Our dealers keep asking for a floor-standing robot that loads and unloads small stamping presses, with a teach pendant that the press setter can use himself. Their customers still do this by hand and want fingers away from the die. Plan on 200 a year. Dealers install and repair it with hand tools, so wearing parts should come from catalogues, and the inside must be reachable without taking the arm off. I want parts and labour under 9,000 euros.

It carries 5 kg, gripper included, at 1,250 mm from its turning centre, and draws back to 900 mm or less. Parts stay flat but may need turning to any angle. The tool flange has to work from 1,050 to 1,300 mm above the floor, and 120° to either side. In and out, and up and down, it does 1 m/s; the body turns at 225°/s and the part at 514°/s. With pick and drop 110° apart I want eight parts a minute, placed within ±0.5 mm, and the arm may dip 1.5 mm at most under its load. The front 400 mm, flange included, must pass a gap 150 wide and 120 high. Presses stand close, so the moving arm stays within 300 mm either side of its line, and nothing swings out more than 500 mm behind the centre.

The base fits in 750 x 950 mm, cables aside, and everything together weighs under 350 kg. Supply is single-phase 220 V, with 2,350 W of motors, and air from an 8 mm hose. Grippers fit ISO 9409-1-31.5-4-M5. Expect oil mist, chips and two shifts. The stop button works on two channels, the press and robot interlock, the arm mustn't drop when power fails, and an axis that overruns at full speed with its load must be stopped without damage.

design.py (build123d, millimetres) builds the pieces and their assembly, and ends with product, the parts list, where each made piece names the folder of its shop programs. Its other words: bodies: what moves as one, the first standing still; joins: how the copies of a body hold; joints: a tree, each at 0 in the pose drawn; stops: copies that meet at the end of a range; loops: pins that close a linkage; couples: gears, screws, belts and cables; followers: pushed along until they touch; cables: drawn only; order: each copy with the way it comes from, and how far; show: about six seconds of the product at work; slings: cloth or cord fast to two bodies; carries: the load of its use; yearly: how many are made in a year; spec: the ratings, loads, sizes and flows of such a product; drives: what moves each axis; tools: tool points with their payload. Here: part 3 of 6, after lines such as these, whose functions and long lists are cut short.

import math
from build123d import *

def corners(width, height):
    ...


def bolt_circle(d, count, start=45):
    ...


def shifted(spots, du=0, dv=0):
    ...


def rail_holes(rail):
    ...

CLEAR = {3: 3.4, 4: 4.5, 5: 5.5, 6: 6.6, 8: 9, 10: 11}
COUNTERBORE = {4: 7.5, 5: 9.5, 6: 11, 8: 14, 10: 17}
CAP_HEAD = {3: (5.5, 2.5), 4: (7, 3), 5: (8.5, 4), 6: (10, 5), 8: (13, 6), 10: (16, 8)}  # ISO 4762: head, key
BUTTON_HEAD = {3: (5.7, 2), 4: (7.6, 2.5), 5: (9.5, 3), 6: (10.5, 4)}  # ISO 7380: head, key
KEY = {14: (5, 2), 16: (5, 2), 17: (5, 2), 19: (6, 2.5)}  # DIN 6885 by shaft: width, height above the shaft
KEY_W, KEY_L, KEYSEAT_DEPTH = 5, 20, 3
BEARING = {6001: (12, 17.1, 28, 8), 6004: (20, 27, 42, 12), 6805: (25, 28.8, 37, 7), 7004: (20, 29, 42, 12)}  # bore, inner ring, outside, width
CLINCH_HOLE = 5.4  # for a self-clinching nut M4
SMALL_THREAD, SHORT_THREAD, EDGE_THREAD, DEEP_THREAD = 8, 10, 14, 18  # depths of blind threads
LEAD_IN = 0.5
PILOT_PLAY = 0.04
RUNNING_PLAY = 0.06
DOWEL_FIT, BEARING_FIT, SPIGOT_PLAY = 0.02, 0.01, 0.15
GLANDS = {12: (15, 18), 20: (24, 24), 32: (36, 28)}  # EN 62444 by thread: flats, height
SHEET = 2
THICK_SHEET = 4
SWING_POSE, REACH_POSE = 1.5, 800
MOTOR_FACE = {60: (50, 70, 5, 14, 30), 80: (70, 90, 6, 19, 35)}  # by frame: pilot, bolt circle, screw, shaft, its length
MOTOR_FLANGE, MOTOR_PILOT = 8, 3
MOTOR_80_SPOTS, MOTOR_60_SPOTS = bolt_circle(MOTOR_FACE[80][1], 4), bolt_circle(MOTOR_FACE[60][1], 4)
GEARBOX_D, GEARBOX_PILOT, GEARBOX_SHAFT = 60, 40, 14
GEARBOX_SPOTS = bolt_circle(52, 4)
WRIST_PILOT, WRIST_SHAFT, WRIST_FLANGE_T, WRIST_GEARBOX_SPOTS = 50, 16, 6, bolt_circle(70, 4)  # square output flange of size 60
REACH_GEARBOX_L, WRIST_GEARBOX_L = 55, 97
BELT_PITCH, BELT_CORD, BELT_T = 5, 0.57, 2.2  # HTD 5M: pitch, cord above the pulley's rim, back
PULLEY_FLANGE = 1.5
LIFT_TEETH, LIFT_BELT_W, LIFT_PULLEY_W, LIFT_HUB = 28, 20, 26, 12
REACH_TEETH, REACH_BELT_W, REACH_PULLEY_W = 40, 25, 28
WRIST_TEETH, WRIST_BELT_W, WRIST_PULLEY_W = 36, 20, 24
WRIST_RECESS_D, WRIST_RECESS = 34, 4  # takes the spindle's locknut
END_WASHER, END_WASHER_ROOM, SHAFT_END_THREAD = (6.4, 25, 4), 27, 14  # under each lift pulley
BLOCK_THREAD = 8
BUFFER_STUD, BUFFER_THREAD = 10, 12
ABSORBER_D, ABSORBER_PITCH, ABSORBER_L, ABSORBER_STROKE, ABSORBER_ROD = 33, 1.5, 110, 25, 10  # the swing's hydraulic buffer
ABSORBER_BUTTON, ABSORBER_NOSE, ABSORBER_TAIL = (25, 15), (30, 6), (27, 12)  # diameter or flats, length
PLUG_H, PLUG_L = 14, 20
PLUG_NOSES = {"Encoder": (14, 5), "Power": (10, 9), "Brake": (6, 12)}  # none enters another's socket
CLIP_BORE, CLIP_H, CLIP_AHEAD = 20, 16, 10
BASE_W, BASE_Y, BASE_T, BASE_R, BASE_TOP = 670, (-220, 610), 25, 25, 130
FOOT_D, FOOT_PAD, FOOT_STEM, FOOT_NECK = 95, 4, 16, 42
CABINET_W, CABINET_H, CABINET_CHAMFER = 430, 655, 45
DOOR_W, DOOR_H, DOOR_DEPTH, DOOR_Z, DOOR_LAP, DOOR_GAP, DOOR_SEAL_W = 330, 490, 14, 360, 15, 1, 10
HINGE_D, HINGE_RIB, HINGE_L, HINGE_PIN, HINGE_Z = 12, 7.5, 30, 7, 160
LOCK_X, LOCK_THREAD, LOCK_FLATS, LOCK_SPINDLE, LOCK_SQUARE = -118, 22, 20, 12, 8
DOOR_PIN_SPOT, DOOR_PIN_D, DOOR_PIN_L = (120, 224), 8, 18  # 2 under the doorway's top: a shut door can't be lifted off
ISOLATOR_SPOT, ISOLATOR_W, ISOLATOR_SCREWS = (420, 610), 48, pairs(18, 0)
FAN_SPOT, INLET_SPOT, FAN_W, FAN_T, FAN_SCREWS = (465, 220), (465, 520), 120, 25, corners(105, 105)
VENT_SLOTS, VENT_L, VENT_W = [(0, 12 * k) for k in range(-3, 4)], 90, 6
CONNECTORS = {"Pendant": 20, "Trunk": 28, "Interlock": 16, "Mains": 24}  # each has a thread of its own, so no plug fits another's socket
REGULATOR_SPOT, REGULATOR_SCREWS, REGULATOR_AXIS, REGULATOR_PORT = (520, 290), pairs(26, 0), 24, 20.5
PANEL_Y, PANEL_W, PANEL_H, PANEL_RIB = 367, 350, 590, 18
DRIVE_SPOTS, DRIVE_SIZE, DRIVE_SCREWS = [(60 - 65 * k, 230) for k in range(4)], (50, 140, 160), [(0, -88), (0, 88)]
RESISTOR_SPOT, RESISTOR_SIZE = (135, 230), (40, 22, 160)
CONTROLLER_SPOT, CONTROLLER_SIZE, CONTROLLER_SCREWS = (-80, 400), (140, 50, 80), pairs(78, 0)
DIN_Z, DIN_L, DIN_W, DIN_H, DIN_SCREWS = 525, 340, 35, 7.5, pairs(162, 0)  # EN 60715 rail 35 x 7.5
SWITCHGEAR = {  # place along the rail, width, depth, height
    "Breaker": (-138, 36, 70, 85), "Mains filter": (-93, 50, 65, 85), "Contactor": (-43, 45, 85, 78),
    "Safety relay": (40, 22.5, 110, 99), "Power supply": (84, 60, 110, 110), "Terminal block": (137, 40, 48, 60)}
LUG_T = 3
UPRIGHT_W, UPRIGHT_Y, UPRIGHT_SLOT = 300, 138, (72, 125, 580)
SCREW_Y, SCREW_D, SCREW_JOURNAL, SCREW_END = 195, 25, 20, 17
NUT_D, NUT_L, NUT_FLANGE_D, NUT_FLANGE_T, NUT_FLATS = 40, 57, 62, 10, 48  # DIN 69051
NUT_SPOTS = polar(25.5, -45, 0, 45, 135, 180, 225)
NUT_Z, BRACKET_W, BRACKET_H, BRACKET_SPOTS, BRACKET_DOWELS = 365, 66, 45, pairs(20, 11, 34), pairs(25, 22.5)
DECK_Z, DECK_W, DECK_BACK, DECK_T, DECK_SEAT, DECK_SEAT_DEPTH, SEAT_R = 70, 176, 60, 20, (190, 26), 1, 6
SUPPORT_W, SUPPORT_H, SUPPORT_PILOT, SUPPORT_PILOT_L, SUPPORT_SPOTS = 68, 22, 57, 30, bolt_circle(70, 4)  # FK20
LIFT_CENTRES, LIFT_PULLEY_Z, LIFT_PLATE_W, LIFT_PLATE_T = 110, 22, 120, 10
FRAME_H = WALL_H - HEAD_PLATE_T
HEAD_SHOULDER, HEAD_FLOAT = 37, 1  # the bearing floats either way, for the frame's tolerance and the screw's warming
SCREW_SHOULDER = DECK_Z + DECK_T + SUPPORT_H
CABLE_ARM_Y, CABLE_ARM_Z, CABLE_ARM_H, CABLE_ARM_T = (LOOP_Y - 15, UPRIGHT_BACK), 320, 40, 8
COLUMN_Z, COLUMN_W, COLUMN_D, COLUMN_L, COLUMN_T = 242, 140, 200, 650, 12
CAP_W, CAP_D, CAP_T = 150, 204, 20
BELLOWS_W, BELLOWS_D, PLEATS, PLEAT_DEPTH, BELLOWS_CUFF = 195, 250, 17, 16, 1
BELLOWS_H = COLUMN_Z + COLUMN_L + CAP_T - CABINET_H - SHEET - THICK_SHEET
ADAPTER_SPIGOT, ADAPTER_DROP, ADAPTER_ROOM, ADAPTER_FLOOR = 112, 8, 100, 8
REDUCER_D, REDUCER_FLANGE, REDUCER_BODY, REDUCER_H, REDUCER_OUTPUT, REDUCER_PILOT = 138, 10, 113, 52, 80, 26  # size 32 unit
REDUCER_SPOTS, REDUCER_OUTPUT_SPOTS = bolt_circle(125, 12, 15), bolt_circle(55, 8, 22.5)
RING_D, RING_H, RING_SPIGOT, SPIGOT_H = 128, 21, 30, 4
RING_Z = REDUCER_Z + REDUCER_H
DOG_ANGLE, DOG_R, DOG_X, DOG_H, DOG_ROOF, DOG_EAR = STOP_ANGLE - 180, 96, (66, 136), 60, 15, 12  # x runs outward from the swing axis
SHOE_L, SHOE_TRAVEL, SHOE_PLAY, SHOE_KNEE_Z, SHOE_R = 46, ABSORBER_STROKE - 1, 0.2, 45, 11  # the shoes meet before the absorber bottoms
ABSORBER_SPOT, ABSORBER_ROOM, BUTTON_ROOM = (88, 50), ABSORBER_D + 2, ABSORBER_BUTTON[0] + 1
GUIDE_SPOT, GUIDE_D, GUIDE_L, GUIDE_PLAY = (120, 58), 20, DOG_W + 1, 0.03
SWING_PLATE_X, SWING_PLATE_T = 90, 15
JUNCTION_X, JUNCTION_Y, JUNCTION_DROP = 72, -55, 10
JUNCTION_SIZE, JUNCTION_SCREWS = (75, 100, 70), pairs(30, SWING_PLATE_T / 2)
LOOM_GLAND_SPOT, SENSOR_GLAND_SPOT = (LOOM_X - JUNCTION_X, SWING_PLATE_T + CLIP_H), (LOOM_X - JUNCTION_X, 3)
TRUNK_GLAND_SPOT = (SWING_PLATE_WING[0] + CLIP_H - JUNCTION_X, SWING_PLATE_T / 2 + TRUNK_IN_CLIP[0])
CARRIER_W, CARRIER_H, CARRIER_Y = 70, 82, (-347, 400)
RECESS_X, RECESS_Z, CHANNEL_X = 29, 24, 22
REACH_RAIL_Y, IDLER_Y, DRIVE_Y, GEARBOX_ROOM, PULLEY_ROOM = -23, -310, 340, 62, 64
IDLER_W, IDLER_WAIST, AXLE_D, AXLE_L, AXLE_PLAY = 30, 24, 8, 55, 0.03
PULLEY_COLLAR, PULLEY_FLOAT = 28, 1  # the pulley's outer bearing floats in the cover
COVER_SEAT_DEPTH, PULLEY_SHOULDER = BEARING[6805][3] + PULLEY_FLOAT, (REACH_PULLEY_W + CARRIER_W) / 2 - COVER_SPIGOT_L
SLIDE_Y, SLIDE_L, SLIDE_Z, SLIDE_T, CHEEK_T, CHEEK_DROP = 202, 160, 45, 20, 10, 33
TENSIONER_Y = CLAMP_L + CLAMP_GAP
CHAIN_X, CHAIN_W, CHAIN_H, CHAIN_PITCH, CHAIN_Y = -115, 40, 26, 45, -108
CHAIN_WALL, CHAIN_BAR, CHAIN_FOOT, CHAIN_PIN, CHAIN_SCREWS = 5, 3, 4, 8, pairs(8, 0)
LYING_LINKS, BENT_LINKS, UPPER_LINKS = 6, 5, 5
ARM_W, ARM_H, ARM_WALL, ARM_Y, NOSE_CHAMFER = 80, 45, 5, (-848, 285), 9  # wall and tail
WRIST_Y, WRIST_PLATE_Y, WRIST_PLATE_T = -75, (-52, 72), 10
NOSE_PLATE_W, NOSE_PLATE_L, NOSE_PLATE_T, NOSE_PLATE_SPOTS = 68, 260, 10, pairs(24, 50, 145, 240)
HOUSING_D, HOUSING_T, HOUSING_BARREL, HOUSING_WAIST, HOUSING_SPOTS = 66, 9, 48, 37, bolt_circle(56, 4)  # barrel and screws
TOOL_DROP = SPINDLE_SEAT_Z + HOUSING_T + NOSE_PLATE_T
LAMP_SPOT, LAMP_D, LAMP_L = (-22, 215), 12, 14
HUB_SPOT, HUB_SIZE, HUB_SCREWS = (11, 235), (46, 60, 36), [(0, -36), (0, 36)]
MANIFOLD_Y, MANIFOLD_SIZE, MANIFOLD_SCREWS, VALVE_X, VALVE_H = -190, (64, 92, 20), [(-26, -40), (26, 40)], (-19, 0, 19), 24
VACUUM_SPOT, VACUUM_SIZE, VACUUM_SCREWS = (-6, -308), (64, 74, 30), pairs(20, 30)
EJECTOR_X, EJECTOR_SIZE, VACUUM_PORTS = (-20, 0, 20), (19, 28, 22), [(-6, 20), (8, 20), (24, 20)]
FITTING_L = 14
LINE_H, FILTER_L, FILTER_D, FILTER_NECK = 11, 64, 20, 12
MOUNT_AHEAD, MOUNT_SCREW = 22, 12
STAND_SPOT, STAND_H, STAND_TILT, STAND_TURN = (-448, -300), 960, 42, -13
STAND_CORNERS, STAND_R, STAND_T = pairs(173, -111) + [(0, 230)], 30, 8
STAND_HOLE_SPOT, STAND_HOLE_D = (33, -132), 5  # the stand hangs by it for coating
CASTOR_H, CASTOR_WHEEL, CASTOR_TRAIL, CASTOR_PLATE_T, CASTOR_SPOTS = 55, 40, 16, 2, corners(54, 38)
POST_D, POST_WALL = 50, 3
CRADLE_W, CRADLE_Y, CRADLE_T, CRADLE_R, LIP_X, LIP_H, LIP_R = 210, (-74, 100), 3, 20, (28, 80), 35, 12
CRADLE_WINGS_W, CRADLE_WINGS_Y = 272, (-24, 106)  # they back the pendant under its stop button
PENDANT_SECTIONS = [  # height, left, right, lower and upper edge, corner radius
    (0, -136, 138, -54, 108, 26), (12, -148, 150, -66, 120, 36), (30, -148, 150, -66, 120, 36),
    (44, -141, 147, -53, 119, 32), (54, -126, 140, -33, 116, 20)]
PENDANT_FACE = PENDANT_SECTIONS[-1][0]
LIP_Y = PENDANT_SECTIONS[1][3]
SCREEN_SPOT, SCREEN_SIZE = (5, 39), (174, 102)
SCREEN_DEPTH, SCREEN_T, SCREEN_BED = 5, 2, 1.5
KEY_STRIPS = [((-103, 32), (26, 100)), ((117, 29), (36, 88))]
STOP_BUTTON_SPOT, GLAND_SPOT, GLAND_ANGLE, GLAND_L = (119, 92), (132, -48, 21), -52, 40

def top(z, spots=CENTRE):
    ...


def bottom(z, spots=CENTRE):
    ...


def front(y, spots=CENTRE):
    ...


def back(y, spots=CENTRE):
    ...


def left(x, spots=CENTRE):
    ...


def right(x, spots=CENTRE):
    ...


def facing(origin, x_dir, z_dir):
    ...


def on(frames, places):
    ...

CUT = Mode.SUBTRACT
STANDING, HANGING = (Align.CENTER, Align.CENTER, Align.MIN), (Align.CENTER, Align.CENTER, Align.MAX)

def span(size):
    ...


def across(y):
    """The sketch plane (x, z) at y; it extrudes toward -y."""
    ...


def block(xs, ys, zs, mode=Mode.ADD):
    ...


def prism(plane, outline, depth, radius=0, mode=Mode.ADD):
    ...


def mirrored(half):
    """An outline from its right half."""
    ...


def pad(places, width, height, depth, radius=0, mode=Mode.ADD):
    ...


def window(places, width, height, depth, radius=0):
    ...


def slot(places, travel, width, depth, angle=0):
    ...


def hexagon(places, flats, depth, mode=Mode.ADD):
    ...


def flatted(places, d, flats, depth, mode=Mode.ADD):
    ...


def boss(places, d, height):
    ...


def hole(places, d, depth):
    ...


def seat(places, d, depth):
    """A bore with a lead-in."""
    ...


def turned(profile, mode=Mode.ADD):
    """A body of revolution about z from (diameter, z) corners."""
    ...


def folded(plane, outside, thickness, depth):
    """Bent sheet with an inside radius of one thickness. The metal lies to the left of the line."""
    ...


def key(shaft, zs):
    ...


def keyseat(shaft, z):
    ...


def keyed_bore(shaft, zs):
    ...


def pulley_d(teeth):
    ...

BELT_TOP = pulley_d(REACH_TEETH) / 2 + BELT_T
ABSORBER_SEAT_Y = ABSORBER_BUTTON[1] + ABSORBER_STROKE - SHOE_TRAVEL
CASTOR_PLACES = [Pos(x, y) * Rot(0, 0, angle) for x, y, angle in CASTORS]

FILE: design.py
POST_L = STAND_H - CASTOR_H - STAND_T - CRADLE_T / math.cos(math.radians(STAND_TILT))


def make_stand_foot():
    with BuildPart() as piece:
        with BuildSketch():
            Polygon(*STAND_CORNERS, align=None)
            offset(amount=STAND_R)
        extrude(amount=STAND_T)
        seat(on(CASTOR_PLACES, top(STAND_T, CASTOR_SPOTS)), 6, STAND_T)
        hole(top(STAND_T, [STAND_HOLE_SPOT]), STAND_HOLE_D, STAND_T)
        hole(top(STAND_T), 20, STAND_T)  # vents the post
    return piece.part


def make_stand_post():
    with BuildPart() as piece:
        boss(top(0), POST_D, POST_L + POST_D)
        hole(bottom(0), POST_D - 2 * POST_WALL, POST_L + POST_D)
        split(bisect_by=Plane(Pos(0, 0, POST_L) * Rot(STAND_TILT, 0, 0)), keep=Keep.BOTTOM)
    return piece.part


def make_cradle():
    """The pendant lies on z = 0, against two lips."""
    root, lip_w = LIP_Y + 2 * CRADLE_T, LIP_X[1] - LIP_X[0]
    with BuildPart() as piece:
        pad(top(-CRADLE_T, [(0, sum(CRADLE_Y) / 2)]), CRADLE_W, CRADLE_Y[1] - CRADLE_Y[0], CRADLE_T, CRADLE_R)
        pad(top(-CRADLE_T, [(0, sum(CRADLE_WINGS_Y) / 2)]), CRADLE_WINGS_W, CRADLE_WINGS_Y[1] - CRADLE_WINGS_Y[0], CRADLE_T, CRADLE_R)
        for x in (-LIP_X[1], LIP_X[0]):
            block((x - CRADLE_T, x + lip_w + CRADLE_T), (CRADLE_Y[0], root), (-CRADLE_T, 0), CUT)
            folded(Plane.YZ.offset(x), [(LIP_Y - CRADLE_T, LIP_H), (LIP_Y - CRADLE_T, -CRADLE_T), (root, -CRADLE_T)], CRADLE_T, lip_w)
        fillet(piece.edges().filter_by(Axis.Y).group_by(Axis.Z)[-1], LIP_R)
    return piece.part


# ---------------------------------------------------------------- bought pieces: standard parts

def make_screw(standard, size, length):
    with BuildPart() as piece:
        tip = min(0.12 * size, 0.6)
        shank = [(0, -length), (size - 2 * tip, -length), (size, tip - length), (size, 0)]
        if standard == "ISO4762":
            head, hex_key = CAP_HEAD[size]
            turned(shank + [(head, 0), (head, 0.9 * size), (head - 0.18 * size, size), (0, size)])
            hexagon(top(size), hex_key, -0.55 * size, CUT)
        elif standard == "ISO7380":
            (head, hex_key), high = BUTTON_HEAD[size], 0.55 * size
            turned(shank + [(head, 0), (head, 0.15 * high), (0.9 * head, 0.4 * high), (0.41 * head, high), (0, high)])
            hexagon(top(high), hex_key, -0.6 * high, CUT)
        else:
            turned(shank + [(0, 0)])
            hexagon(top(0), size / 2, -0.39 * length, CUT)
    return piece.part


def make_nut(size, flats, height):
    with BuildPart() as piece:
        hexagon(top(0), flats, height)
        turned([(size, 0), (flats, 0), (1.16 * flats, height / 10), (1.16 * flats, 0.9 * height), (flats, height), (size, height)], Mode.INTERSECT)
    return piece.part


def make_locknut(size, outside, height):
    """A slotted shaft nut whose narrow face bears on the inner ring only."""
    with BuildPart() as piece:
        turned([(size, 0), (size + 3.5, 0), (outside, 2), (outside, height), (size, height)])
        with PolarLocations(outside / 2, 4):
            Box(4, 5, height, align=STANDING, mode=CUT)
    return piece.part


def make_ring(bore, outside, width, corner=0):
    with BuildPart() as piece:
        boss(top(0), outside, width)
        hole(top(width), bore, width)
        if corner:
            chamfer(piece.edges().filter_by(GeomType.CIRCLE), corner)
    return piece.part


def make_inner_ring(number):
    bore, race, _, width = BEARING[number]
    return make_ring(bore, race, width, 0.4)


def make_outer_ring(number):
    _, race, outside, width = BEARING[number]
    return make_ring(race + 0.5, outside, width, 0.4)


def make_dowel(d, length):
    with BuildPart() as piece:
        boss(top(0), d, length)
        chamfer(piece.edges().filter_by(GeomType.CIRCLE), d / 10)
    return piece.part


def make_idler_axle():
    """A pull dowel. It slides through the left wall and finds the bushes by hand, and is then pressed into the right wall."""
    with BuildPart() as piece:
        add(make_dowel(AXLE_D, AXLE_L))
        hole(bottom(0), 5, SMALL_THREAD)
    return piece.part


def make_key():
    with BuildPart() as piece:
        with BuildSketch():
            SlotOverall(KEY_L, KEY_W, rotation=90)
        extrude(amount=KEY_W)
    return piece.part


def make_clinch_nut():
    with BuildPart() as piece:
        turned([(4, -0.9), (CLINCH_HOLE, -0.9), (CLINCH_HOLE, 0), (7.9, 0), (7.9, 2), (4, 2)])
    return piece.part


def make_o_ring(bore, cord):
    with BuildPart() as piece:
        Torus((bore + cord) / 2, cord / 2)
    return piece.part


def make_grommet(d, wall):
    with BuildPart() as piece:
        turned([(d - 6, 2), (d + 4, 2), (d + 4, 0), (d, 0), (d, -wall), (d + 2, -wall), (d, -wall - 2), (d - 6, -wall - 2)])
    return piece.part


def make_buffer(d, height, stud):
    with BuildPart() as piece:
        boss(top(0), d, height)
        fillet(piece.edges().sort_by(Axis.Z)[-1], 2)
        boss(bottom(0), stud, BUFFER_STUD)
    return piece.part


def make_absorber_body():
    """Its nose is z = 0; a hexagon and the damping screw are at its tail."""
    (nose_d, nose_l), (flats, tail_l) = ABSORBER_NOSE, ABSORBER_TAIL
    with BuildPart() as piece:
        boss(top(0), nose_d, nose_l)
        boss(top(nose_l), ABSORBER_D, ABSORBER_L - nose_l - tail_l)
        hexagon(top(ABSORBER_L), flats, -tail_l)
        hexagon(top(ABSORBER_L), 5, -4, CUT)
        hole(bottom(0), ABSORBER_ROD + RUNNING_PLAY, 2 * ABSORBER_STROKE)
    return piece.part


def make_absorber_rod():
    """Run out; z = 0 is the body's nose."""
    with BuildPart() as piece:
        boss(top(-ABSORBER_STROKE), ABSORBER_ROD, 2 * ABSORBER_STROKE)
        boss(bottom(-ABSORBER_STROKE), *ABSORBER_BUTTON)
        chamfer(piece.edges().sort_by(Axis.Z)[0], 1)
    return piece.part


GUIDE_ENDS = bottom(-GUIDE_L / 2) + top(GUIDE_L / 2)


def make_shoe_rod():
    with BuildPart() as piece:
        boss(top(-GUIDE_L / 2), GUIDE_D, GUIDE_L)
        chamfer(piece.edges().filter_by(GeomType.CIRCLE), LEAD_IN)
        hole(GUIDE_ENDS, 6, DEEP_THREAD)
    return piece.part

def make_levelling_foot():
    with BuildPart() as piece:
        turned([(0, FOOT_PAD), (FOOT_D, FOOT_PAD), (FOOT_D, 10), (40, 26), (FOOT_STEM, 27), (FOOT_STEM, BASE_TOP - 1), (FOOT_STEM - 2, BASE_TOP), (0, BASE_TOP)])
        hexagon(top(FOOT_NECK), 22, -12)
    return piece.part


def make_foot_pad():
    with BuildPart() as piece:
        boss(top(0), FOOT_D, FOOT_PAD)
    return piece.part


# ---------------------------------------------------------------- bought pieces: drives and guides

def motor_sockets(frame, length, count=2, leads=1):
    """Encoder, power and brake socket, on the motor's -x side. The leads leave toward the shaft (1) or the cap (-1)."""
    spots = [(8, 14 - length), (-8, 42 - length), (8, 105 - length)][:count]
    return [facing((-frame / 2, y, z), (0, 0, leads), (-1, 0, 0)) for y, z in spots]


def plug_nose(places, size, mode=Mode.ADD):
    pad(places, *size, -5, 2, mode)
    pad(on(places, top(0, [(size[0] / 2, 0)])), 3, 2, -5, mode=mode)


def plug_sockets(places):
    for place, size in zip(places, PLUG_NOSES.values()):
        plug_nose([place], size, CUT)


def make_plug(kind):
    with BuildPart() as piece:
        pad(top(0), PLUG_L, 15, PLUG_H, 3)
        chamfer(piece.edges().group_by(Axis.Z)[-1], 1.5)
        boss(right(PLUG_L / 2, [(0, PLUG_H / 2)]), 9, 6)
        plug_nose(top(0), PLUG_NOSES[kind])
    return piece.part


def make_stator(frame, length, sockets=2, leads=1):
    """Flange face at z = 0; case, winding, bearings and encoder cap below it."""
    pilot, circle, screw, shaft, _ = MOTOR_FACE[frame]
    cap_screws = corners(0.45 * frame, frame - 12)
    with BuildPart() as piece:
        block(span(frame), span(frame), (-length, 0))
        chamfer(piece.edges().filter_by(Axis.Z), frame / 15)
        chamfer(piece.edges().group_by(Axis.Z)[0], 2)
        with BuildSketch(Plane.XY.offset(27 - length), Plane.XY.offset(-2 * MOTOR_FLANGE)):  # seams of the cap and the end shield
            Rectangle(frame, frame)
            Rectangle(frame - 1.5, frame - 1.5, mode=CUT)
        extrude(amount=1, mode=CUT)
        with BuildSketch(Plane.XY.offset(-MOTOR_FLANGE)):
            with PolarLocations(circle / 2 + 10, 4, 45):
                SlotCenterToCenter(20, COUNTERBORE[screw] + 2)
        extrude(amount=-length, mode=CUT)
        hole(bottom(-length, cap_screws), 6.5, 2.5)
        boss(bottom(2.5 - length, cap_screws), 5, 2)
        hexagon(bottom(0.5 - length, cap_screws), 2, -1.5, CUT)
        boss(top(0), pilot - PILOT_PLAY, MOTOR_PILOT)
        hole(top(0, bolt_circle(circle, 4)), CLEAR[screw], MOTOR_FLANGE)
        hole(top(MOTOR_PILOT), shaft + RUNNING_PLAY, length - 8)
        hole(top(-14), frame / 2 + 1, length - 44)
        plug_sockets(motor_sockets(frame, length, sockets, leads))
    return piece.part


def make_rotor(frame, length):
    _, _, screw, shaft, shaft_l = MOTOR_FACE[frame]
    with BuildPart() as piece:
        boss(bottom(shaft_l), shaft, shaft_l + length - 12)
        chamfer(piece.edges().sort_by(Axis.Z)[-1], LEAD_IN)
        boss(bottom(-14.1), frame / 2, length - 44.2)
        key(shaft, (8, shaft_l - 2))
        hole(top(shaft_l), screw, SHAFT_END_THREAD)
    return piece.part


def gearbox_threads(length, flange):
    return ([] if flange else top(0, GEARBOX_SPOTS)) + bottom(-length, MOTOR_60_SPOTS)


def make_gearbox_case(length, output, flange=0):
    """Output face at z = 0, tapped or with a square flange; motor face at -length."""
    pilot, pilot_l, journal, _, _ = output
    with BuildPart() as piece:
        pad(top(-length), GEARBOX_D, GEARBOX_D, 34)
        if flange:
            pad(top(0), GEARBOX_D, GEARBOX_D, -flange)
        chamfer(piece.edges().filter_by(Axis.Z), 4)
        boss(bottom(0), GEARBOX_D - 0.5, length)
        boss(top(0), pilot - PILOT_PLAY, pilot_l)
        hole(top(pilot_l), journal + RUNNING_PLAY, length)
        hole(top(-10), 45, length - 44)
        hole(bottom(-length), 30 + RUNNING_PLAY, 35)
        seat(bottom(-length), MOTOR_FACE[60][0], MOTOR_PILOT + 1)
        hole(gearbox_threads(length, flange), 5, 10)
        if flange:
            hole(top(0, WRIST_GEARBOX_SPOTS), CLEAR[5], flange)
    return piece.part


def make_gearbox_input(length):
    with BuildPart() as piece:
        boss(top(5 - length), 30, 29)
        boss(top(34 - length), 10, 6)
        keyed_bore(MOTOR_FACE[60][3], (5 - length, 31 - length))
    return piece.part


def make_gearbox_output(length, output):
    _, pilot_l, journal, shaft, shaft_l = output
    with BuildPart() as piece:
        turned([(0, 41 - length), (10.5, 41 - length), (10.5, 34.1 - length), (44, 34.1 - length), (44, -10.1), (journal, -10.1), (journal, pilot_l + 2),
                (shaft, pilot_l + 2), (shaft, shaft_l - LEAD_IN), (shaft - 1, shaft_l), (0, shaft_l)])
        key(shaft, (shaft_l - 27, shaft_l - 2))
    return piece.part


def make_reducer_case():
    """Circular spline, outer race of the crossed-roller bearing and lip seal."""
    with BuildPart() as piece:
        boss(top(0), REDUCER_D - PILOT_PLAY, REDUCER_FLANGE)
        boss(top(0), REDUCER_BODY, REDUCER_H - 2)
        chamfer(piece.edges().sort_by(Axis.Z)[-1], 1)
        hole(top(REDUCER_H), REDUCER_OUTPUT + RUNNING_PLAY, REDUCER_H)
        turned([(REDUCER_OUTPUT, 31.9), (REDUCER_OUTPUT + 14.2, 39), (REDUCER_OUTPUT, 46.1)], CUT)
        hole(top(REDUCER_FLANGE, REDUCER_SPOTS), CLEAR[6], REDUCER_FLANGE)
    return piece.part


def make_flexspline():
    """The cup, with the bearing's inner race and the output face."""
    with BuildPart() as piece:
        turned([(0, 2), (REDUCER_OUTPUT, 2), (REDUCER_OUTPUT, 32), (REDUCER_OUTPUT + 14, 39), (REDUCER_OUTPUT, 46), (REDUCER_OUTPUT, REDUCER_H), (0, REDUCER_H)])
        hole(bottom(2), REDUCER_OUTPUT - 3, 29)
        seat(top(REDUCER_H), REDUCER_PILOT, SPIGOT_H + 1)
        hole(top(REDUCER_H, REDUCER_OUTPUT_SPOTS), 10, 17)
    return piece.part


def make_wave_generator():
    """z = 0 is the end of the motor's shaft."""
    with BuildPart() as piece:
        boss(bottom(5), 38, 22)
        boss(bottom(5), REDUCER_OUTPUT - 3 - RUNNING_PLAY, 13)
        keyed_bore(MOTOR_FACE[80][3], (-17, 0))
        hole(top(5), CLEAR[6], 5)
    return piece.part


def set_screw_z(width, hub):
    return width + hub / 2 if hub else width / 2


def toothed_rim(teeth, width, flanged=True):
    d = pulley_d(teeth)
    with BuildSketch() as section:
        Circle(d / 2)
        with PolarLocations(d / 2 - 0.6, teeth):
            Circle(1.5, mode=CUT)
    extrude(section.sketch, width)
    if flanged:
        boss(top(0) + bottom(width), round(d + 4.5), PULLEY_FLANGE)


def make_idler():
    _, _, outside, width = BEARING[6001]
    with BuildPart() as piece:
        toothed_rim(REACH_TEETH, IDLER_W)
        hole(top(IDLER_W), IDLER_WAIST, IDLER_W)
        seat(top(IDLER_W) + bottom(0), outside - BEARING_FIT, width)
    return piece.part


def make_pulley(teeth, width, bore, hub=0, flanged=True):
    d = pulley_d(teeth)
    with BuildPart() as piece:
        toothed_rim(teeth, width, flanged)
        if hub:
            boss(top(width), round(d) - 5, hub)
        keyed_bore(bore, (0, width + hub))
        hole(right(d / 2, [(0, set_screw_z(width, hub))]), 5, d / 2 - bore / 2 - KEY[bore][1])
    return piece.part


MOTOR_SHAFT_END = DECK_Z - MOTOR_FACE[80][4] - LIFT_PULLEY_Z


def make_motor_pulley():
    """Recessed up to the end of the motor's shaft, where it stands on the end washer."""
    with BuildPart() as piece:
        add(make_pulley(LIFT_TEETH, LIFT_PULLEY_W, MOTOR_FACE[80][3], LIFT_HUB))
        hole(bottom(0), END_WASHER_ROOM, MOTOR_SHAFT_END)
    return piece.part


def make_reach_pulley():
    """Its hub is the journal of the outer bearing."""
    journal, _, _, width = BEARING[6805]
    with BuildPart() as piece:
        add(make_pulley(REACH_TEETH, REACH_PULLEY_W, GEARBOX_SHAFT, flanged=False))
        boss(top(REACH_PULLEY_W), PULLEY_COLLAR, PULLEY_SHOULDER - REACH_PULLEY_W)
        boss(top(PULLEY_SHOULDER), journal + BEARING_FIT, width)
        chamfer(piece.edges().sort_by(Axis.Z)[-1], LEAD_IN)
        keyed_bore(GEARBOX_SHAFT, (0, PULLEY_SHOULDER + width))
    return piece.part


def make_wrist_pulley():
    with BuildPart() as piece:
        add(make_pulley(WRIST_TEETH, WRIST_PULLEY_W, WRIST_SHAFT))
        hole(bottom(0), WRIST_RECESS_D, WRIST_RECESS)
        seat(bottom(WRIST_RECESS), WRIST_SHAFT, WRIST_PULLEY_W)
    return piece.part


def make_belt(teeth, centres, width):
    """The belt's back, round two equal pulleys at y = 0 and y = centres; its teeth, and the gap between an open belt's ends, are left off"""
    with BuildPart() as piece:
        with BuildSketch(), Locations((0, centres / 2)):
            SlotCenterToCenter(centres, pulley_d(teeth) + 2 * BELT_T, rotation=90)
            SlotCenterToCenter(centres, pulley_d(teeth), rotation=90, mode=CUT)
        extrude(amount=width / 2, both=True)
    return piece.part


SUPPORT_L = SUPPORT_H + SUPPORT_PILOT_L
SCREW_STEP = LIFT_PULLEY_Z + LIFT_PULLEY_W - SCREW_SHOULDER
SCREW_TIP = SCREW_STEP - LIFT_PULLEY_W + 0.5  # short of the pulley's face, so that the end washer clamps the pulley to the step


def make_ball_screw():
    """z = 0 is the shoulder that stands on the support's bearings."""
    length = FRAME_H + HEAD_FLOAT - SCREW_SHOULDER
    with BuildPart() as piece:
        boss(top(0), SCREW_D, length)
        boss(top(SCREW_STEP), SCREW_JOURNAL, length + BEARING[6004][3] + 1 - SCREW_STEP)
        boss(top(SCREW_TIP), SCREW_END, LIFT_PULLEY_W)
        rims = piece.edges().filter_by(GeomType.CIRCLE).sort_by(Axis.Z)
        chamfer([rims[0], rims[-1]], LEAD_IN)
        keyseat(SCREW_END, SCREW_STEP - LIFT_PULLEY_W / 2)
        hole(bottom(SCREW_TIP), 6, SHAFT_END_THREAD)
    return piece.part


def make_ball_nut():
    with BuildPart() as piece:
        flatted(top(0), NUT_FLANGE_D, NUT_FLATS, -NUT_FLANGE_T)
        boss(top(0), NUT_D - PILOT_PLAY, NUT_L - NUT_FLANGE_T)
        hole(bottom(-NUT_FLANGE_T), SCREW_D + RUNNING_PLAY, NUT_L)
        hole(top(0, NUT_SPOTS), CLEAR[6], NUT_FLANGE_T)
    return piece.part


def make_support_housing():
    with BuildPart() as piece:
        pad(top(0), SUPPORT_W, SUPPORT_W, SUPPORT_H, 8)
        boss(bottom(0), SUPPORT_PILOT - PILOT_PLAY, SUPPORT_PILOT_L)
        hole(top(SUPPORT_H), 28 + RUNNING_PLAY, SUPPORT_L)
        hole(top(10.03), 34 + RUNNING_PLAY, 28.06)
        hole(top(SUPPORT_H, SUPPORT_SPOTS), CLEAR[6], SUPPORT_H)
    return piece.part


def make_support_race():
    """The inner rings of the angular-contact pair, between their two collars."""
    with BuildPart() as piece:
        boss(bottom(SUPPORT_H), 28, SUPPORT_L)
        boss(bottom(10), 34, 28)
        hole(top(SUPPORT_H), SCREW_JOURNAL, SUPPORT_L)
    return piece.part


def rail_section(rail, play=0):
    side, high = rail["width"] / 2 + play, rail["height"]
    return mirrored([(side, 0), (side, 0.3 * high), (side - 3, 0.45 * high), (side - 3, 0.6 * high), (side, 0.75 * high),
                     (side, high - 1), (side - 1, high + play)])


def make_rail(rail):
    places = top(rail["height"], [(x, 0) for x in rail_holes(rail)])
    with BuildPart() as piece:
        prism(Plane.YZ.offset(-rail["length"] / 2), rail_section(rail), rail["length"])
        hole(places, CLEAR[rail["screw"]], rail["height"])
        hole(places, COUNTERBORE[rail["screw"]], rail["sunk"])
    return piece.part


def make_guide_block(rail, guide):
    """z = 0 is the underside of its rail."""
    with BuildPart() as piece:
        block(span(0.7 * guide["length"]), span(guide["width"]), (6.5, guide["height"]))
        block(span(guide["length"]), span(guide["width"] - 1), (7, guide["height"] - 1))
        prism(Plane.YZ.offset(-guide["length"] / 2), rail_section(rail, RUNNING_PLAY / 2), guide["length"], mode=CUT)
        hole(top(guide["height"], guide["spots"]), guide["screw"], BLOCK_THREAD)
    return piece.part


def chain_link(y=0, eye=True, pin=True):
    """One link from its eyes at y to its pins a pitch further on."""
    outer, inner, leaf = CHAIN_W / 2, CHAIN_W / 2 - CHAIN_WALL, CHAIN_WALL / 2 - 0.1
    middle, end = (y + CHAIN_H / 2 + 5, y + CHAIN_PITCH - CHAIN_H / 2 - 5), y + CHAIN_PITCH
    for side, face in ((-1, left), (1, right)):
        block((side * inner, side * outer), middle, span(CHAIN_H))
        if eye:
            block((side * (outer - leaf), side * outer), (y, middle[0]), span(CHAIN_H))
            boss(face(side * (outer - leaf), [(y, 0)]), CHAIN_H, leaf)
            hole(face(side * outer, [(y, 0)]), CHAIN_PIN, leaf)
        if pin:
            block((side * inner, side * (inner + leaf)), (middle[1], end), span(CHAIN_H))
            boss(face(side * inner, [(end, 0)]), CHAIN_H, leaf)
            boss(face(side * inner, [(end, 0)]), CHAIN_PIN - 0.1, leaf + 0.9)
    if eye and pin:
        for side in (-1, 1):
            block((-inner, inner), (y + 10, end - 10), (side * (CHAIN_H / 2 - CHAIN_BAR), side * CHAIN_H / 2))
    else:
        screws = y + (31 if eye else CHAIN_PITCH - 31)
        block((-outer, outer), (screws - 12, screws + 12), (-CHAIN_H / 2, CHAIN_FOOT - CHAIN_H / 2))  # its comb for the cable ties is left off
        hole(bottom(-CHAIN_H / 2, shifted(CHAIN_SCREWS, 0, screws)), CLEAR[4], CHAIN_FOOT)


def make_chain_link():
    with BuildPart() as piece:
        chain_link()
    return piece.part


def make_chain_end():
    with BuildPart() as piece:
        chain_link(pin=False)
    return piece.part


def make_chain_run():
    """The fixed end and the links that never leave the tray; the last pins are at y = 0."""
    with BuildPart() as piece:
        for k in range(1, LYING_LINKS + 1):
            chain_link(-k * CHAIN_PITCH, eye=k < LYING_LINKS)
        pins = [(-k * CHAIN_PITCH, 0) for k in range(1, LYING_LINKS)]
        boss(left(CHAIN_WALL - CHAIN_W / 2, pins) + right(CHAIN_W / 2 - CHAIN_WALL, pins), CHAIN_PIN + 2, CHAIN_WALL - 1.5)
    return piece.part


# ---------------------------------------------------------------- bought pieces: cabinet fittings and electrics

def make_hinge_pin():
    with BuildPart() as piece:
        boss(bottom(0), HINGE_D, HINGE_L)
        fillet(piece.edges().sort_by(Axis.Z)[0], 4)
        boss(top(0), HINGE_PIN - 0.2, 15)
        chamfer(piece.edges().sort_by(Axis.Z)[-1], 1)
        block(span(4), (0, HINGE_RIB), (4 - HINGE_L, 0))
    return piece.part


def make_hinge_socket():
    with BuildPart() as piece:
        boss(top(0), HINGE_D, HINGE_L)
        fillet(piece.edges().sort_by(Axis.Z)[-1], 4)
        block((-HINGE_RIB, 0), span(4), (0, HINGE_L - 4))
        hole(bottom(0), HINGE_PIN, 17)
    return piece.part


def make_door_seal():
    """Foam strip that is 16 high when free, drawn as the shut door squeezes it by a quarter"""
    width, height, squeezed = DOOR_W - 4 * SHEET, DOOR_H - 4 * SHEET, DOOR_DEPTH - SHEET
    with BuildPart() as piece:
        pad(top(0), width, height, squeezed)
        window(top(squeezed), width - 2 * DOOR_SEAL_W, height - 2 * DOOR_SEAL_W, squeezed)
    return piece.part


def make_door_pin():
    with BuildPart() as piece:
        boss(top(0), DOOR_PIN_D, DOOR_PIN_L)
        chamfer(piece.edges().sort_by(Axis.Z)[-1], 1)
    return piece.part


LOCK_DEPTH = DOOR_DEPTH + SHEET


def make_lock_barrel():
    with BuildPart() as piece:
        turned([(0, 4), (25, 4), (28, 0), (0, 0)])
        flatted(top(0), LOCK_THREAD, LOCK_FLATS, 0.1 - LOCK_DEPTH)
        hole(top(4), LOCK_SPINDLE + RUNNING_PLAY, LOCK_DEPTH + 4)
        hole(top(4), 17, 8)
    return piece.part


def make_lock_spindle():
    with BuildPart() as piece:
        boss(top(-LOCK_DEPTH), LOCK_SPINDLE, LOCK_DEPTH - 4)
        boss(top(-4), 16, 2)
        pad(top(3), LOCK_SQUARE, LOCK_SQUARE, -(LOCK_DEPTH + THICK_SHEET + 2.8), 1)
        hole(bottom(-LOCK_DEPTH - THICK_SHEET), 6, 12)
    return piece.part


def make_isolator_switch():
    with BuildPart() as piece:
        pad(top(-SHEET), ISOLATOR_W - 2, ISOLATOR_W - 2, -45, 3)
        hole(top(-SHEET, ISOLATOR_SCREWS), 4, 10)
        hole(top(-SHEET), 6 + RUNNING_PLAY, 12)
    return piece.part


def make_isolator_plate():
    with BuildPart() as piece:
        pad(top(0), ISOLATOR_W, ISOLATOR_W, 18, 5)
        chamfer(piece.edges().group_by(Axis.Z)[-1], 2)
        hole(top(18), 6 + RUNNING_PLAY, 18)
        hole(top(18, ISOLATOR_SCREWS), CLEAR[4], 18)
        hole(top(18, ISOLATOR_SCREWS), 8, 8)
    return piece.part


def make_isolator_knob():
    with BuildPart() as piece:
        pad(top(18, [(0, -4)]), 10, 34, 13, 3)
        chamfer(piece.edges().group_by(Axis.Z)[-1], 2)
        boss(top(18), 26, 3)
        boss(bottom(18), 6, 30)
    return piece.part


def make_fan():
    with BuildPart() as piece:
        pad(top(0), FAN_W, FAN_W, FAN_T, 7)
        hole(top(FAN_T), FAN_W - 5, FAN_T)
        hole(top(FAN_T, FAN_SCREWS), 4, FAN_T)
        boss(top(2), 42, FAN_T - 2)
        pad(top(FAN_T), FAN_W - 2, 5, -3)
        pad(top(FAN_T), 5, FAN_W - 2, -3)
        with Locations((0, 0, 11)), PolarLocations(36, 7):
            Box(37, 22, 1.5, rotation=(40, 0, 0))
    return piece.part


def make_inlet_filter():
    with BuildPart() as piece:
        pad(top(0), FAN_W, FAN_W, 10, 7)
        window(bottom(0), VENT_L + 4, VENT_L + 4, 8, 4)
        slot(top(10, VENT_SLOTS), VENT_L - 10, 9, 2)
        hole(top(10, FAN_SCREWS), 4, 10)
    return piece.part


def make_socket(name):
    """The contacts of sockets and plugs are left off"""
    with BuildPart() as piece:
        hexagon(top(0), CONNECTORS[name] + 5, 4)
        boss(top(-16), CONNECTORS[name], 30)
    return piece.part


def make_socket_nut(name):
    return make_nut(CONNECTORS[name], CONNECTORS[name] + 4, 6)


CONNECTOR_L = 54


def make_cable_plug(name):
    d = CONNECTORS[name]
    with BuildPart() as piece:
        turned([(0, 14), (d, 14), (d, 4), (d + 7, 4), (d + 7, 20), (d + 3, 21), (d + 3, 42), (d - 2, CONNECTOR_L), (0, CONNECTOR_L)])
    return piece.part


def make_regulator():
    """Filter regulator with its bowl, knob, push-in ports and gauge; z points out of the wall."""
    with BuildPart() as piece:
        pad(top(0), 64, 24, LUG_T, 3)
        pad(top(0), 40, 40, 44, 4)
        boss(front(-20, [(0, REGULATOR_AXIS)]), 34, 65)
        boss(back(20, [(0, REGULATOR_AXIS)]), 28, 40)
        boss(left(REGULATOR_PORT, [(0, REGULATOR_AXIS)]), 14, 2 * REGULATOR_PORT)
        boss(top(44), 38, 14)
        hole(top(LUG_T, REGULATOR_SCREWS), CLEAR[4], LUG_T)
    return piece.part


def panel_case(size, screws):
    """A case on the panel's face, y = 0, with a lug for each screw."""
    width, depth, height = size
    pad(back(0), width, height, depth, 2)
    pad(back(0, screws), 18, 18, LUG_T)
    hole(back(LUG_T, screws), CLEAR[4], LUG_T)


DRIVE_SOCKETS = [facing((x, DRIVE_SIZE[1], z), (0, 0, -1), (0, 1, 0)) for x, z in ((11, -25), (-11, -55))]  # encoder, motor


def make_servo_drive():
    width, depth, height = DRIVE_SIZE
    with BuildPart() as piece:
        panel_case(DRIVE_SIZE, DRIVE_SCREWS)
        window(top(height / 2, [(width / 2, 16 + 10 * k) for k in range(6)]), 24, 6, height)
        window(back(depth, [(0, 62)]), 36, 14, 1)
        plug_sockets(DRIVE_SOCKETS)
    return piece.part


def make_braking_resistor():
    with BuildPart() as piece:
        panel_case(RESISTOR_SIZE, DRIVE_SCREWS)
        window(back(RESISTOR_SIZE[1], [(8 * k - 12, 0) for k in range(4)]), 3, RESISTOR_SIZE[2], 3)
    return piece.part


def make_controller():
    with BuildPart() as piece:
        panel_case(CONTROLLER_SIZE, CONTROLLER_SCREWS)
        window(back(CONTROLLER_SIZE[1], [(0, 20)]), 110, 16, 1)
    return piece.part


def make_din_rail():
    with BuildPart() as piece:
        block(span(DIN_L), (0, DIN_H), span(DIN_W - 8))
        block(span(DIN_L), (DIN_H - 1, DIN_H), span(DIN_W))
        block(span(DIN_L), (1, DIN_H), span(DIN_W - 10), CUT)
        hole(back(1, DIN_SCREWS), CLEAR[4], 1)
    return piece.part


def make_switchgear(name):
    """A case that grips the DIN rail, with terminals in its upper and lower shoulder."""
    _, width, depth, height = SWITCHGEAR[name]
    with BuildPart() as piece:
        block(span(width), (3, depth - 12), span(height))
        block(span(width), (3, depth), span(45))
        block(span(width), (DIN_H - 1, DIN_H), span(DIN_W), CUT)
        block(span(width), (3, DIN_H), span(DIN_W - 4), CUT)
        hole(back(depth - 12, corners(width / 2, height - 10)), 4, 2)
    return piece.part


LUG_L, WASHER_T, STUD_L, STUD_FLANGE = 18, 0.8, 8, 2


def make_earth_stud():
    """Welded on by its flange, whose face, z = 0, is capped against the paint."""
    with BuildPart() as piece:
        boss(bottom(0), 10, STUD_FLANGE)
        boss(top(0), 4, STUD_L)
        chamfer(piece.edges().sort_by(Axis.Z)[-1], LEAD_IN)
    return piece.part


def make_earth_lug():
    with BuildPart() as piece:
        boss(top(0), 9, WASHER_T)
        block((0, LUG_L), span(4), (0, WASHER_T))
        boss(left(LUG_L, [(0, 2.6)]), 5, 10)
        hole(top(WASHER_T), 4.3, WASHER_T)
    return piece.part


def make_loom_clip():
    """A screwed saddle with a tie round the leads, which run along x."""
    with BuildPart() as piece:
        block((-6, CLIP_AHEAD + 3), span(12), (0, LUG_T))
        block((CLIP_AHEAD - 3, CLIP_AHEAD + 3), span(12), (0, CLIP_H))
        boss(right(CLIP_AHEAD - 3, [(0, CLIP_H)]), CLIP_BORE + 3, 6)
        hole(right(CLIP_AHEAD + 3, [(0, CLIP_H)]), CLIP_BORE, 6)
        hole(top(LUG_T), CLEAR[4], LUG_T)
    return piece.part


def make_barrel_sensor(d, length):
    """The sensing face is z = 0."""
    with BuildPart() as piece:
        boss(bottom(0), d, length)
        chamfer(piece.edges().filter_by(GeomType.CIRCLE), LEAD_IN)
    return piece.part


def make_flat_sensor():
    with BuildPart() as piece:
        pad(top(0), 28, 12, 7, 1)
        hole(top(7), CLEAR[3], 7)
        hole(top(7), 6.5, 2)
    return piece.part


JUNCTION_GLANDS = {32: back(JUNCTION_SIZE[1] / 2, [LOOM_GLAND_SPOT]), 20: back(JUNCTION_SIZE[1] / 2, [TRUNK_GLAND_SPOT]),
                   12: front(-JUNCTION_SIZE[1] / 2, [SENSOR_GLAND_SPOT])}


def make_junction_box():
    """Its back lies on x = 0. Glands: M32 with a seven-hole seal for the carrier's loom, M20 for the trunk, M12 for the front sensor's lead."""
    width, length, height = JUNCTION_SIZE
    with BuildPart() as piece:
        pad(right(0, [(0, height / 2 - JUNCTION_DROP)]), length, height, width, 4)
        hole(right(width, JUNCTION_SCREWS), 8, width - LUG_T)
        hole(right(LUG_T, JUNCTION_SCREWS), CLEAR[4], LUG_T)
        for thread, places in JUNCTION_GLANDS.items():
            flats, gland_h = GLANDS[thread]
            boss(places, thread, gland_h)
            hexagon(places, flats, 4)
            hexagon(on(places, top(8)), flats, gland_h - 12)
    return piece.part


def make_terminal_hub():
    width, length, height = HUB_SIZE
    with BuildPart() as piece:
        pad(top(0), width, length, height, 2)
        window(top(height, [(0, 8 * k - 20) for k in range(6)]), width - 8, 5, 4)
        pad(top(0, HUB_SCREWS), 14, 14, LUG_T)
        hole(top(LUG_T, HUB_SCREWS), CLEAR[4], LUG_T)
    return piece.part


# ---------------------------------------------------------------- bought pieces: pneumatics

VALVE_PORTS = top(MANIFOLD_SIZE[2] + VALVE_H, [(x, -20) for x in VALVE_X])
MANIFOLD_PORTS = VALVE_PORTS + left(-MANIFOLD_SIZE[0] / 2, [(28, 10), (-20, 10)]) + top(MANIFOLD_SIZE[2], [(-25, 39.5)])  # outlets, exhausts, supply
BLOCK_PORTS = front(-VACUUM_SIZE[1] / 2, VACUUM_PORTS)
SILENCER_PORT = front(-VACUUM_SIZE[1] / 2, [(-19, 10)])


def make_valve_manifold():
    width, length, height = MANIFOLD_SIZE
    with BuildPart() as piece:
        pad(top(0), width, length, height, 2)
        pad(top(height, [(x, -10) for x in VALVE_X]), 18, 46, VALVE_H, 1)
        pad(top(height, [(x, 23) for x in VALVE_X]), 16, 20, VALVE_H + 8, 2)
        hole(top(height, MANIFOLD_SCREWS), CLEAR[4], height)
        hole(MANIFOLD_PORTS, 5, 6)
    return piece.part


def make_vacuum_block():
    width, length, height = VACUUM_SIZE
    with BuildPart() as piece:
        pad(top(0), width, length, height, 2)
        hole(top(height, VACUUM_SCREWS), CLEAR[4], height)
        hole(BLOCK_PORTS + SILENCER_PORT, 5, 6)
    return piece.part


def make_ejector():
    with BuildPart() as piece:
        pad(top(0), *EJECTOR_SIZE, 1.5)
        hole(top(EJECTOR_SIZE[2]), 5, 6)
    return piece.part


def make_silencer():
    with BuildPart() as piece:
        turned([(0, -4), (5, -4), (5, 0), (17, 0), (17, 18), (14, 20), (9, 20), (9, 18), (0, 18)])
    return piece.part


def make_fitting():
    with BuildPart() as piece:
        turned([(0, -4), (5, -4), (5, 0), (9.5, 0), (9.5, 11), (7.5, 11), (7.5, 12.5), (11, 12.5), (11, FITTING_L), (0, FITTING_L)])
        hexagon(top(0), 10, 5)
        hole(top(FITTING_L), 2.5, FITTING_L + 4)
    return piece.part


def make_line_filter():
    half = [(FILTER_D, 12), (FILTER_D - 4, 14), (FILTER_D - 4, 18), (FILTER_NECK, 19), (FILTER_NECK, FILTER_L / 2 - 4),
            (9, FILTER_L / 2 - 4), (9, FILTER_L / 2 - 2), (FILTER_NECK, FILTER_L / 2 - 2), (FILTER_NECK, FILTER_L / 2), (4, FILTER_L / 2)]
    with BuildPart() as piece:
        turned(half + [(d, -z) for d, z in reversed(half)])
    return piece.part


def make_tie_mount():
    """A screwed saddle with its cable tie drawn round the filter's neck."""
    with BuildPart() as piece:
        block((-MOUNT_SCREW - 5, 9), (-9, 2.5), (0, LUG_T))
        block(span(12), span(5), (0, LINE_H))
        boss(front(2.5, [(0, LINE_H)]), FILTER_NECK + 4, 5)
        block((0, 6), span(6), (LINE_H + 6, LINE_H + 12))
        hole(front(-3, [(0, LINE_H)]), FILTER_NECK, 6)
        hole(top(LUG_T, [(-MOUNT_SCREW, 0)]), CLEAR[3], LUG_T)
    return piece.part


# ---------------------------------------------------------------- bought pieces: pendant and castors

def make_castor_fork():
    """Its plate's top is z = 0."""
    axle = CASTOR_WHEEL / 2 - CASTOR_H
    with BuildPart() as piece:
        pad(top(0), 68, 52, -CASTOR_PLATE_T, 6)
        hole(top(0, CASTOR_SPOTS), CLEAR[6], CASTOR_PLATE_T)
        boss(bottom(0), 38, 10)
        prism(across(12), [(-16, -8), (20, -8), (CASTOR_TRAIL + 8, axle - 6), (CASTOR_TRAIL - 6, axle - 6)], 24, 2)
        block((-20, 30), span(20), (-CASTOR_H, -12), CUT)
        boss(front(12, [(CASTOR_TRAIL, axle)]), 6 - RUNNING_PLAY, 24)
        block((CASTOR_TRAIL, CASTOR_TRAIL + 32), span(16), (-12, -9))  # brake pedal
    return piece.part


def make_castor_wheel():
    with BuildPart() as piece:
        boss(top(-9.5), CASTOR_WHEEL, 19)
        fillet(piece.edges().filter_by(GeomType.CIRCLE), 3)
        hole(top(9.5), 6, 19)
    return piece.part


GLAND_AT = Pos(*GLAND_SPOT) * Rot(0, 0, GLAND_ANGLE) * Rot(0, 90, 0)


def make_pendant_case():
    with BuildPart() as piece:
        for z, x0, x1, y0, y1, radius in PENDANT_SECTIONS:
            with BuildSketch(Pos((x0 + x1) / 2, (y0 + y1) / 2, z)):
                RectangleRounded(x1 - x0, y1 - y0, radius)
        loft(ruled=True)
        window(top(PENDANT_FACE, [SCREEN_SPOT]), SCREEN_SIZE[0] + 10, SCREEN_SIZE[1] + 10, 1, 4)
        window(top(PENDANT_FACE, [SCREEN_SPOT]), SCREEN_SIZE[0] + 3, SCREEN_SIZE[1] + 3, SCREEN_DEPTH)
        for spot, size in KEY_STRIPS:
            window(top(PENDANT_FACE, [spot]), *size, 1, 4)
        window(top(PENDANT_FACE, [(12 * k - 65, y) for k in range(11) for y in (102, 109)]), 9, 4, 1.5)  # tread above the screen
        window(right(PENDANT_SECTIONS[1][2] + 1, [(12 * k - 10, 34) for k in range(8)]), 5, 22, 5)  # grip ribs
        hole(top(PENDANT_FACE, [STOP_BUTTON_SPOT]), 16, 12)
        boss([GLAND_AT], 18, GLAND_L)
        hexagon([GLAND_AT * Pos(0, 0, 12)], 20, 10)
    return piece.part


def make_screen_layer(thickness):
    with BuildPart() as piece:
        pad(top(0), *SCREEN_SIZE, thickness)
    return piece.part


def make_pendant_key():
    with BuildPart() as piece:
        pad(top(0), 11, 9, 2, 2.5)
    return piece.part

def make_pendant_strap():
    """The hand strap along the left edge."""
    edge = PENDANT_SECTIONS[1][1]
    with BuildPart() as piece:
        folded(Plane.XY.offset(12), [(edge, 82), (edge - 20, 82), (edge - 28, -28), (edge, -28)], 3, 24)
        pad([Pos(edge - 12, -42, 12) * Rot(0, 0, 35)], 20, 36, 18, 3)
    return piece.part


def make_stop_button():
    with BuildPart() as piece:
        boss(top(11), 29, 12)
        fillet(piece.edges().sort_by(Axis.Z)[-1], 5)
        boss(top(-7), 16 - 0.2, 18)
    return piece.part


def make_lamp():
    with BuildPart() as piece:
        boss(top(0), 17, 13)
        fillet(piece.edges().sort_by(Axis.Z)[-1], 3)
        boss(bottom(0), LAMP_D, LAMP_L)
    return piece.part


def make_bellows():
    """Pleated fabric, with a flat cuff at each end that is bonded to a frame. A spare wraps round the column; its hook-and-loop seam is left off"""
    with BuildPart() as piece:
        for wall, mode in ((0, Mode.ADD), (1.5, CUT)):
            for fold in range(2 * PLEATS + 1):
                inset = wall + PLEAT_DEPTH * (fold % 2)
                with BuildSketch(Plane.XY.offset(BELLOWS_CUFF + fold * (BELLOWS_H - 2 * BELLOWS_CUFF) / (2 * PLEATS))):
                    Rectangle(BELLOWS_W - 2 * inset, BELLOWS_D - 2 * inset)
            loft(ruled=True, mode=mode)
        with BuildSketch(Plane.XY, Plane.XY.offset(BELLOWS_H - BELLOWS_CUFF)):
            Rectangle(BELLOWS_W, BELLOWS_D)
            Rectangle(BELLOWS_W - 14, BELLOWS_D - 14, mode=CUT)
        extrude(amount=BELLOWS_CUFF)
    return piece.part


# ---------------------------------------------------------------- where the links and pieces stand

UPSIDE_DOWN, QUARTER, QUARTER_BACK = Rot(0, 180, 0), Rot(0, 0, 90), Rot(0, 0, -90)
BASE = Pos(0, 0, BASE_TOP)
PANEL = BASE * Pos(0, PANEL_Y, 0)
DECK = BASE * Pos(0, SCREW_Y, DECK_Z)
SUPPORT = DECK * Pos(0, 0, DECK_T)
NUT = BASE * Pos(0, SCREW_Y, NUT_Z)
LIFT_MOTOR_AT = DECK * Pos(0, LIFT_CENTRES, 0) * UPSIDE_DOWN
SCREW_PULLEY_AT = BASE * Pos(0, SCREW_Y, LIFT_PULLEY_Z)
MOTOR_PULLEY_AT = SCREW_PULLEY_AT * Pos(0, LIFT_CENTRES, 0) * Rot(0, 0, 180)
HEAD = BASE * Pos(0, 0, FRAME_H)
CABLE_ARM = BASE * Pos(UPRIGHT_W / 2, 0, CABLE_ARM_Z)
CABINET_TOP = BASE * Pos(0, 0, CABINET_H)
COLUMN = BASE * Pos(0, 0, COLUMN_Z)
CAP = COLUMN * Pos(0, 0, COLUMN_L + CAP_T)
SWING_MOTOR_AT = CAP * Pos(0, 0, -ADAPTER_DROP) * QUARTER
WAVE_GENERATOR_AT = SWING_MOTOR_AT * Pos(0, 0, MOTOR_FACE[80][4])
SWUNG = CAP * Rot(0, 0, SWING_POSE)
RING = SWUNG * Pos(0, 0, RING_Z)
SWING_PLATE = RING * Pos(0, 0, RING_H)
DOG = SWUNG * Rot(0, 0, DOG_ANGLE)
STOP_SHOE, BUFFER_SHOE = (DOG * Pos(0, y) for y in span(SHOE_TRAVEL))
GUIDE_AT, ABSORBER_AT = DOG * back(0, [GUIDE_SPOT])[0], BUFFER_SHOE * back(ABSORBER_SEAT_Y, [ABSORBER_SPOT])[0]
JUNCTION = SWING_PLATE * Pos(JUNCTION_X, JUNCTION_Y)
TRAY = SWING_PLATE * Pos(0, 0, SWING_PLATE_T)
CARRIER = TRAY * Pos(0, 0, CARRIER_H / 2)
REACH_GEARBOX_AT = CARRIER * facing((-RECESS_X, DRIVE_Y, 0), (0, 0, 1), (1, 0, 0))
REACH_INPUT_AT = REACH_GEARBOX_AT * Rot(0, 0, 180)
REACH_MOTOR_AT = REACH_INPUT_AT * Pos(0, 0, -REACH_GEARBOX_L)
REACH_PULLEY_AT = REACH_GEARBOX_AT * Pos(0, 0, RECESS_X - REACH_PULLEY_W / 2)
IDLER = CARRIER * facing((0, IDLER_Y, 0), (0, 0, -1), (1, 0, 0))
TAIL_STOP = CARRIER * Pos(0, 0, CARRIER_H / 2)
END_PLATES = on(CARRIER, front(CARRIER_Y[0]) + [facing((0, CARRIER_Y[1], 0), (-1, 0, 0), (0, 1, 0))])
SLIDE = CARRIER * Pos(0, SLIDE_Y, 0)
CLAMP, TENSIONER = on(SLIDE, top(BELT_TOP, [(0, 0), (0, TENSIONER_Y)]))
ARM = CARRIER * Pos(0, 0, SLIDE_Z + SLIDE_T)
ARM_TOP = ARM * Pos(0, 0, ARM_H)
WRIST_PLATE = ARM_TOP * Pos(0, WRIST_Y, 0)
WRIST_GEARBOX_AT = WRIST_PLATE * bottom(WRIST_PLATE_T)[0]
WRIST_MOTOR_AT = WRIST_GEARBOX_AT * Pos(0, 0, -WRIST_GEARBOX_L)
NOSE_PLATE = ARM * Pos(0, -REACH_POSE, -NOSE_PLATE_T)
HOUSING = NOSE_PLATE * Pos(0, 0, -HOUSING_T)
TOOL = ARM * Pos(0, -REACH_POSE, -TOOL_DROP) * Rot(0, 0, -90)  # key and grub screw face the nose
MANIFOLD, VACUUM_BLOCK = ARM_TOP * Pos(0, MANIFOLD_Y), ARM_TOP * Pos(*VACUUM_SPOT)
STAND = Pos(*STAND_SPOT, CASTOR_H)
CRADLE = Pos(*STAND_SPOT, STAND_H) * Rot(0, 0, STAND_TURN) * Rot(STAND_TILT, 0, 0)
STOP_BUTTON_AT = CRADLE * Pos(*STOP_BUTTON_SPOT, PENDANT_FACE)
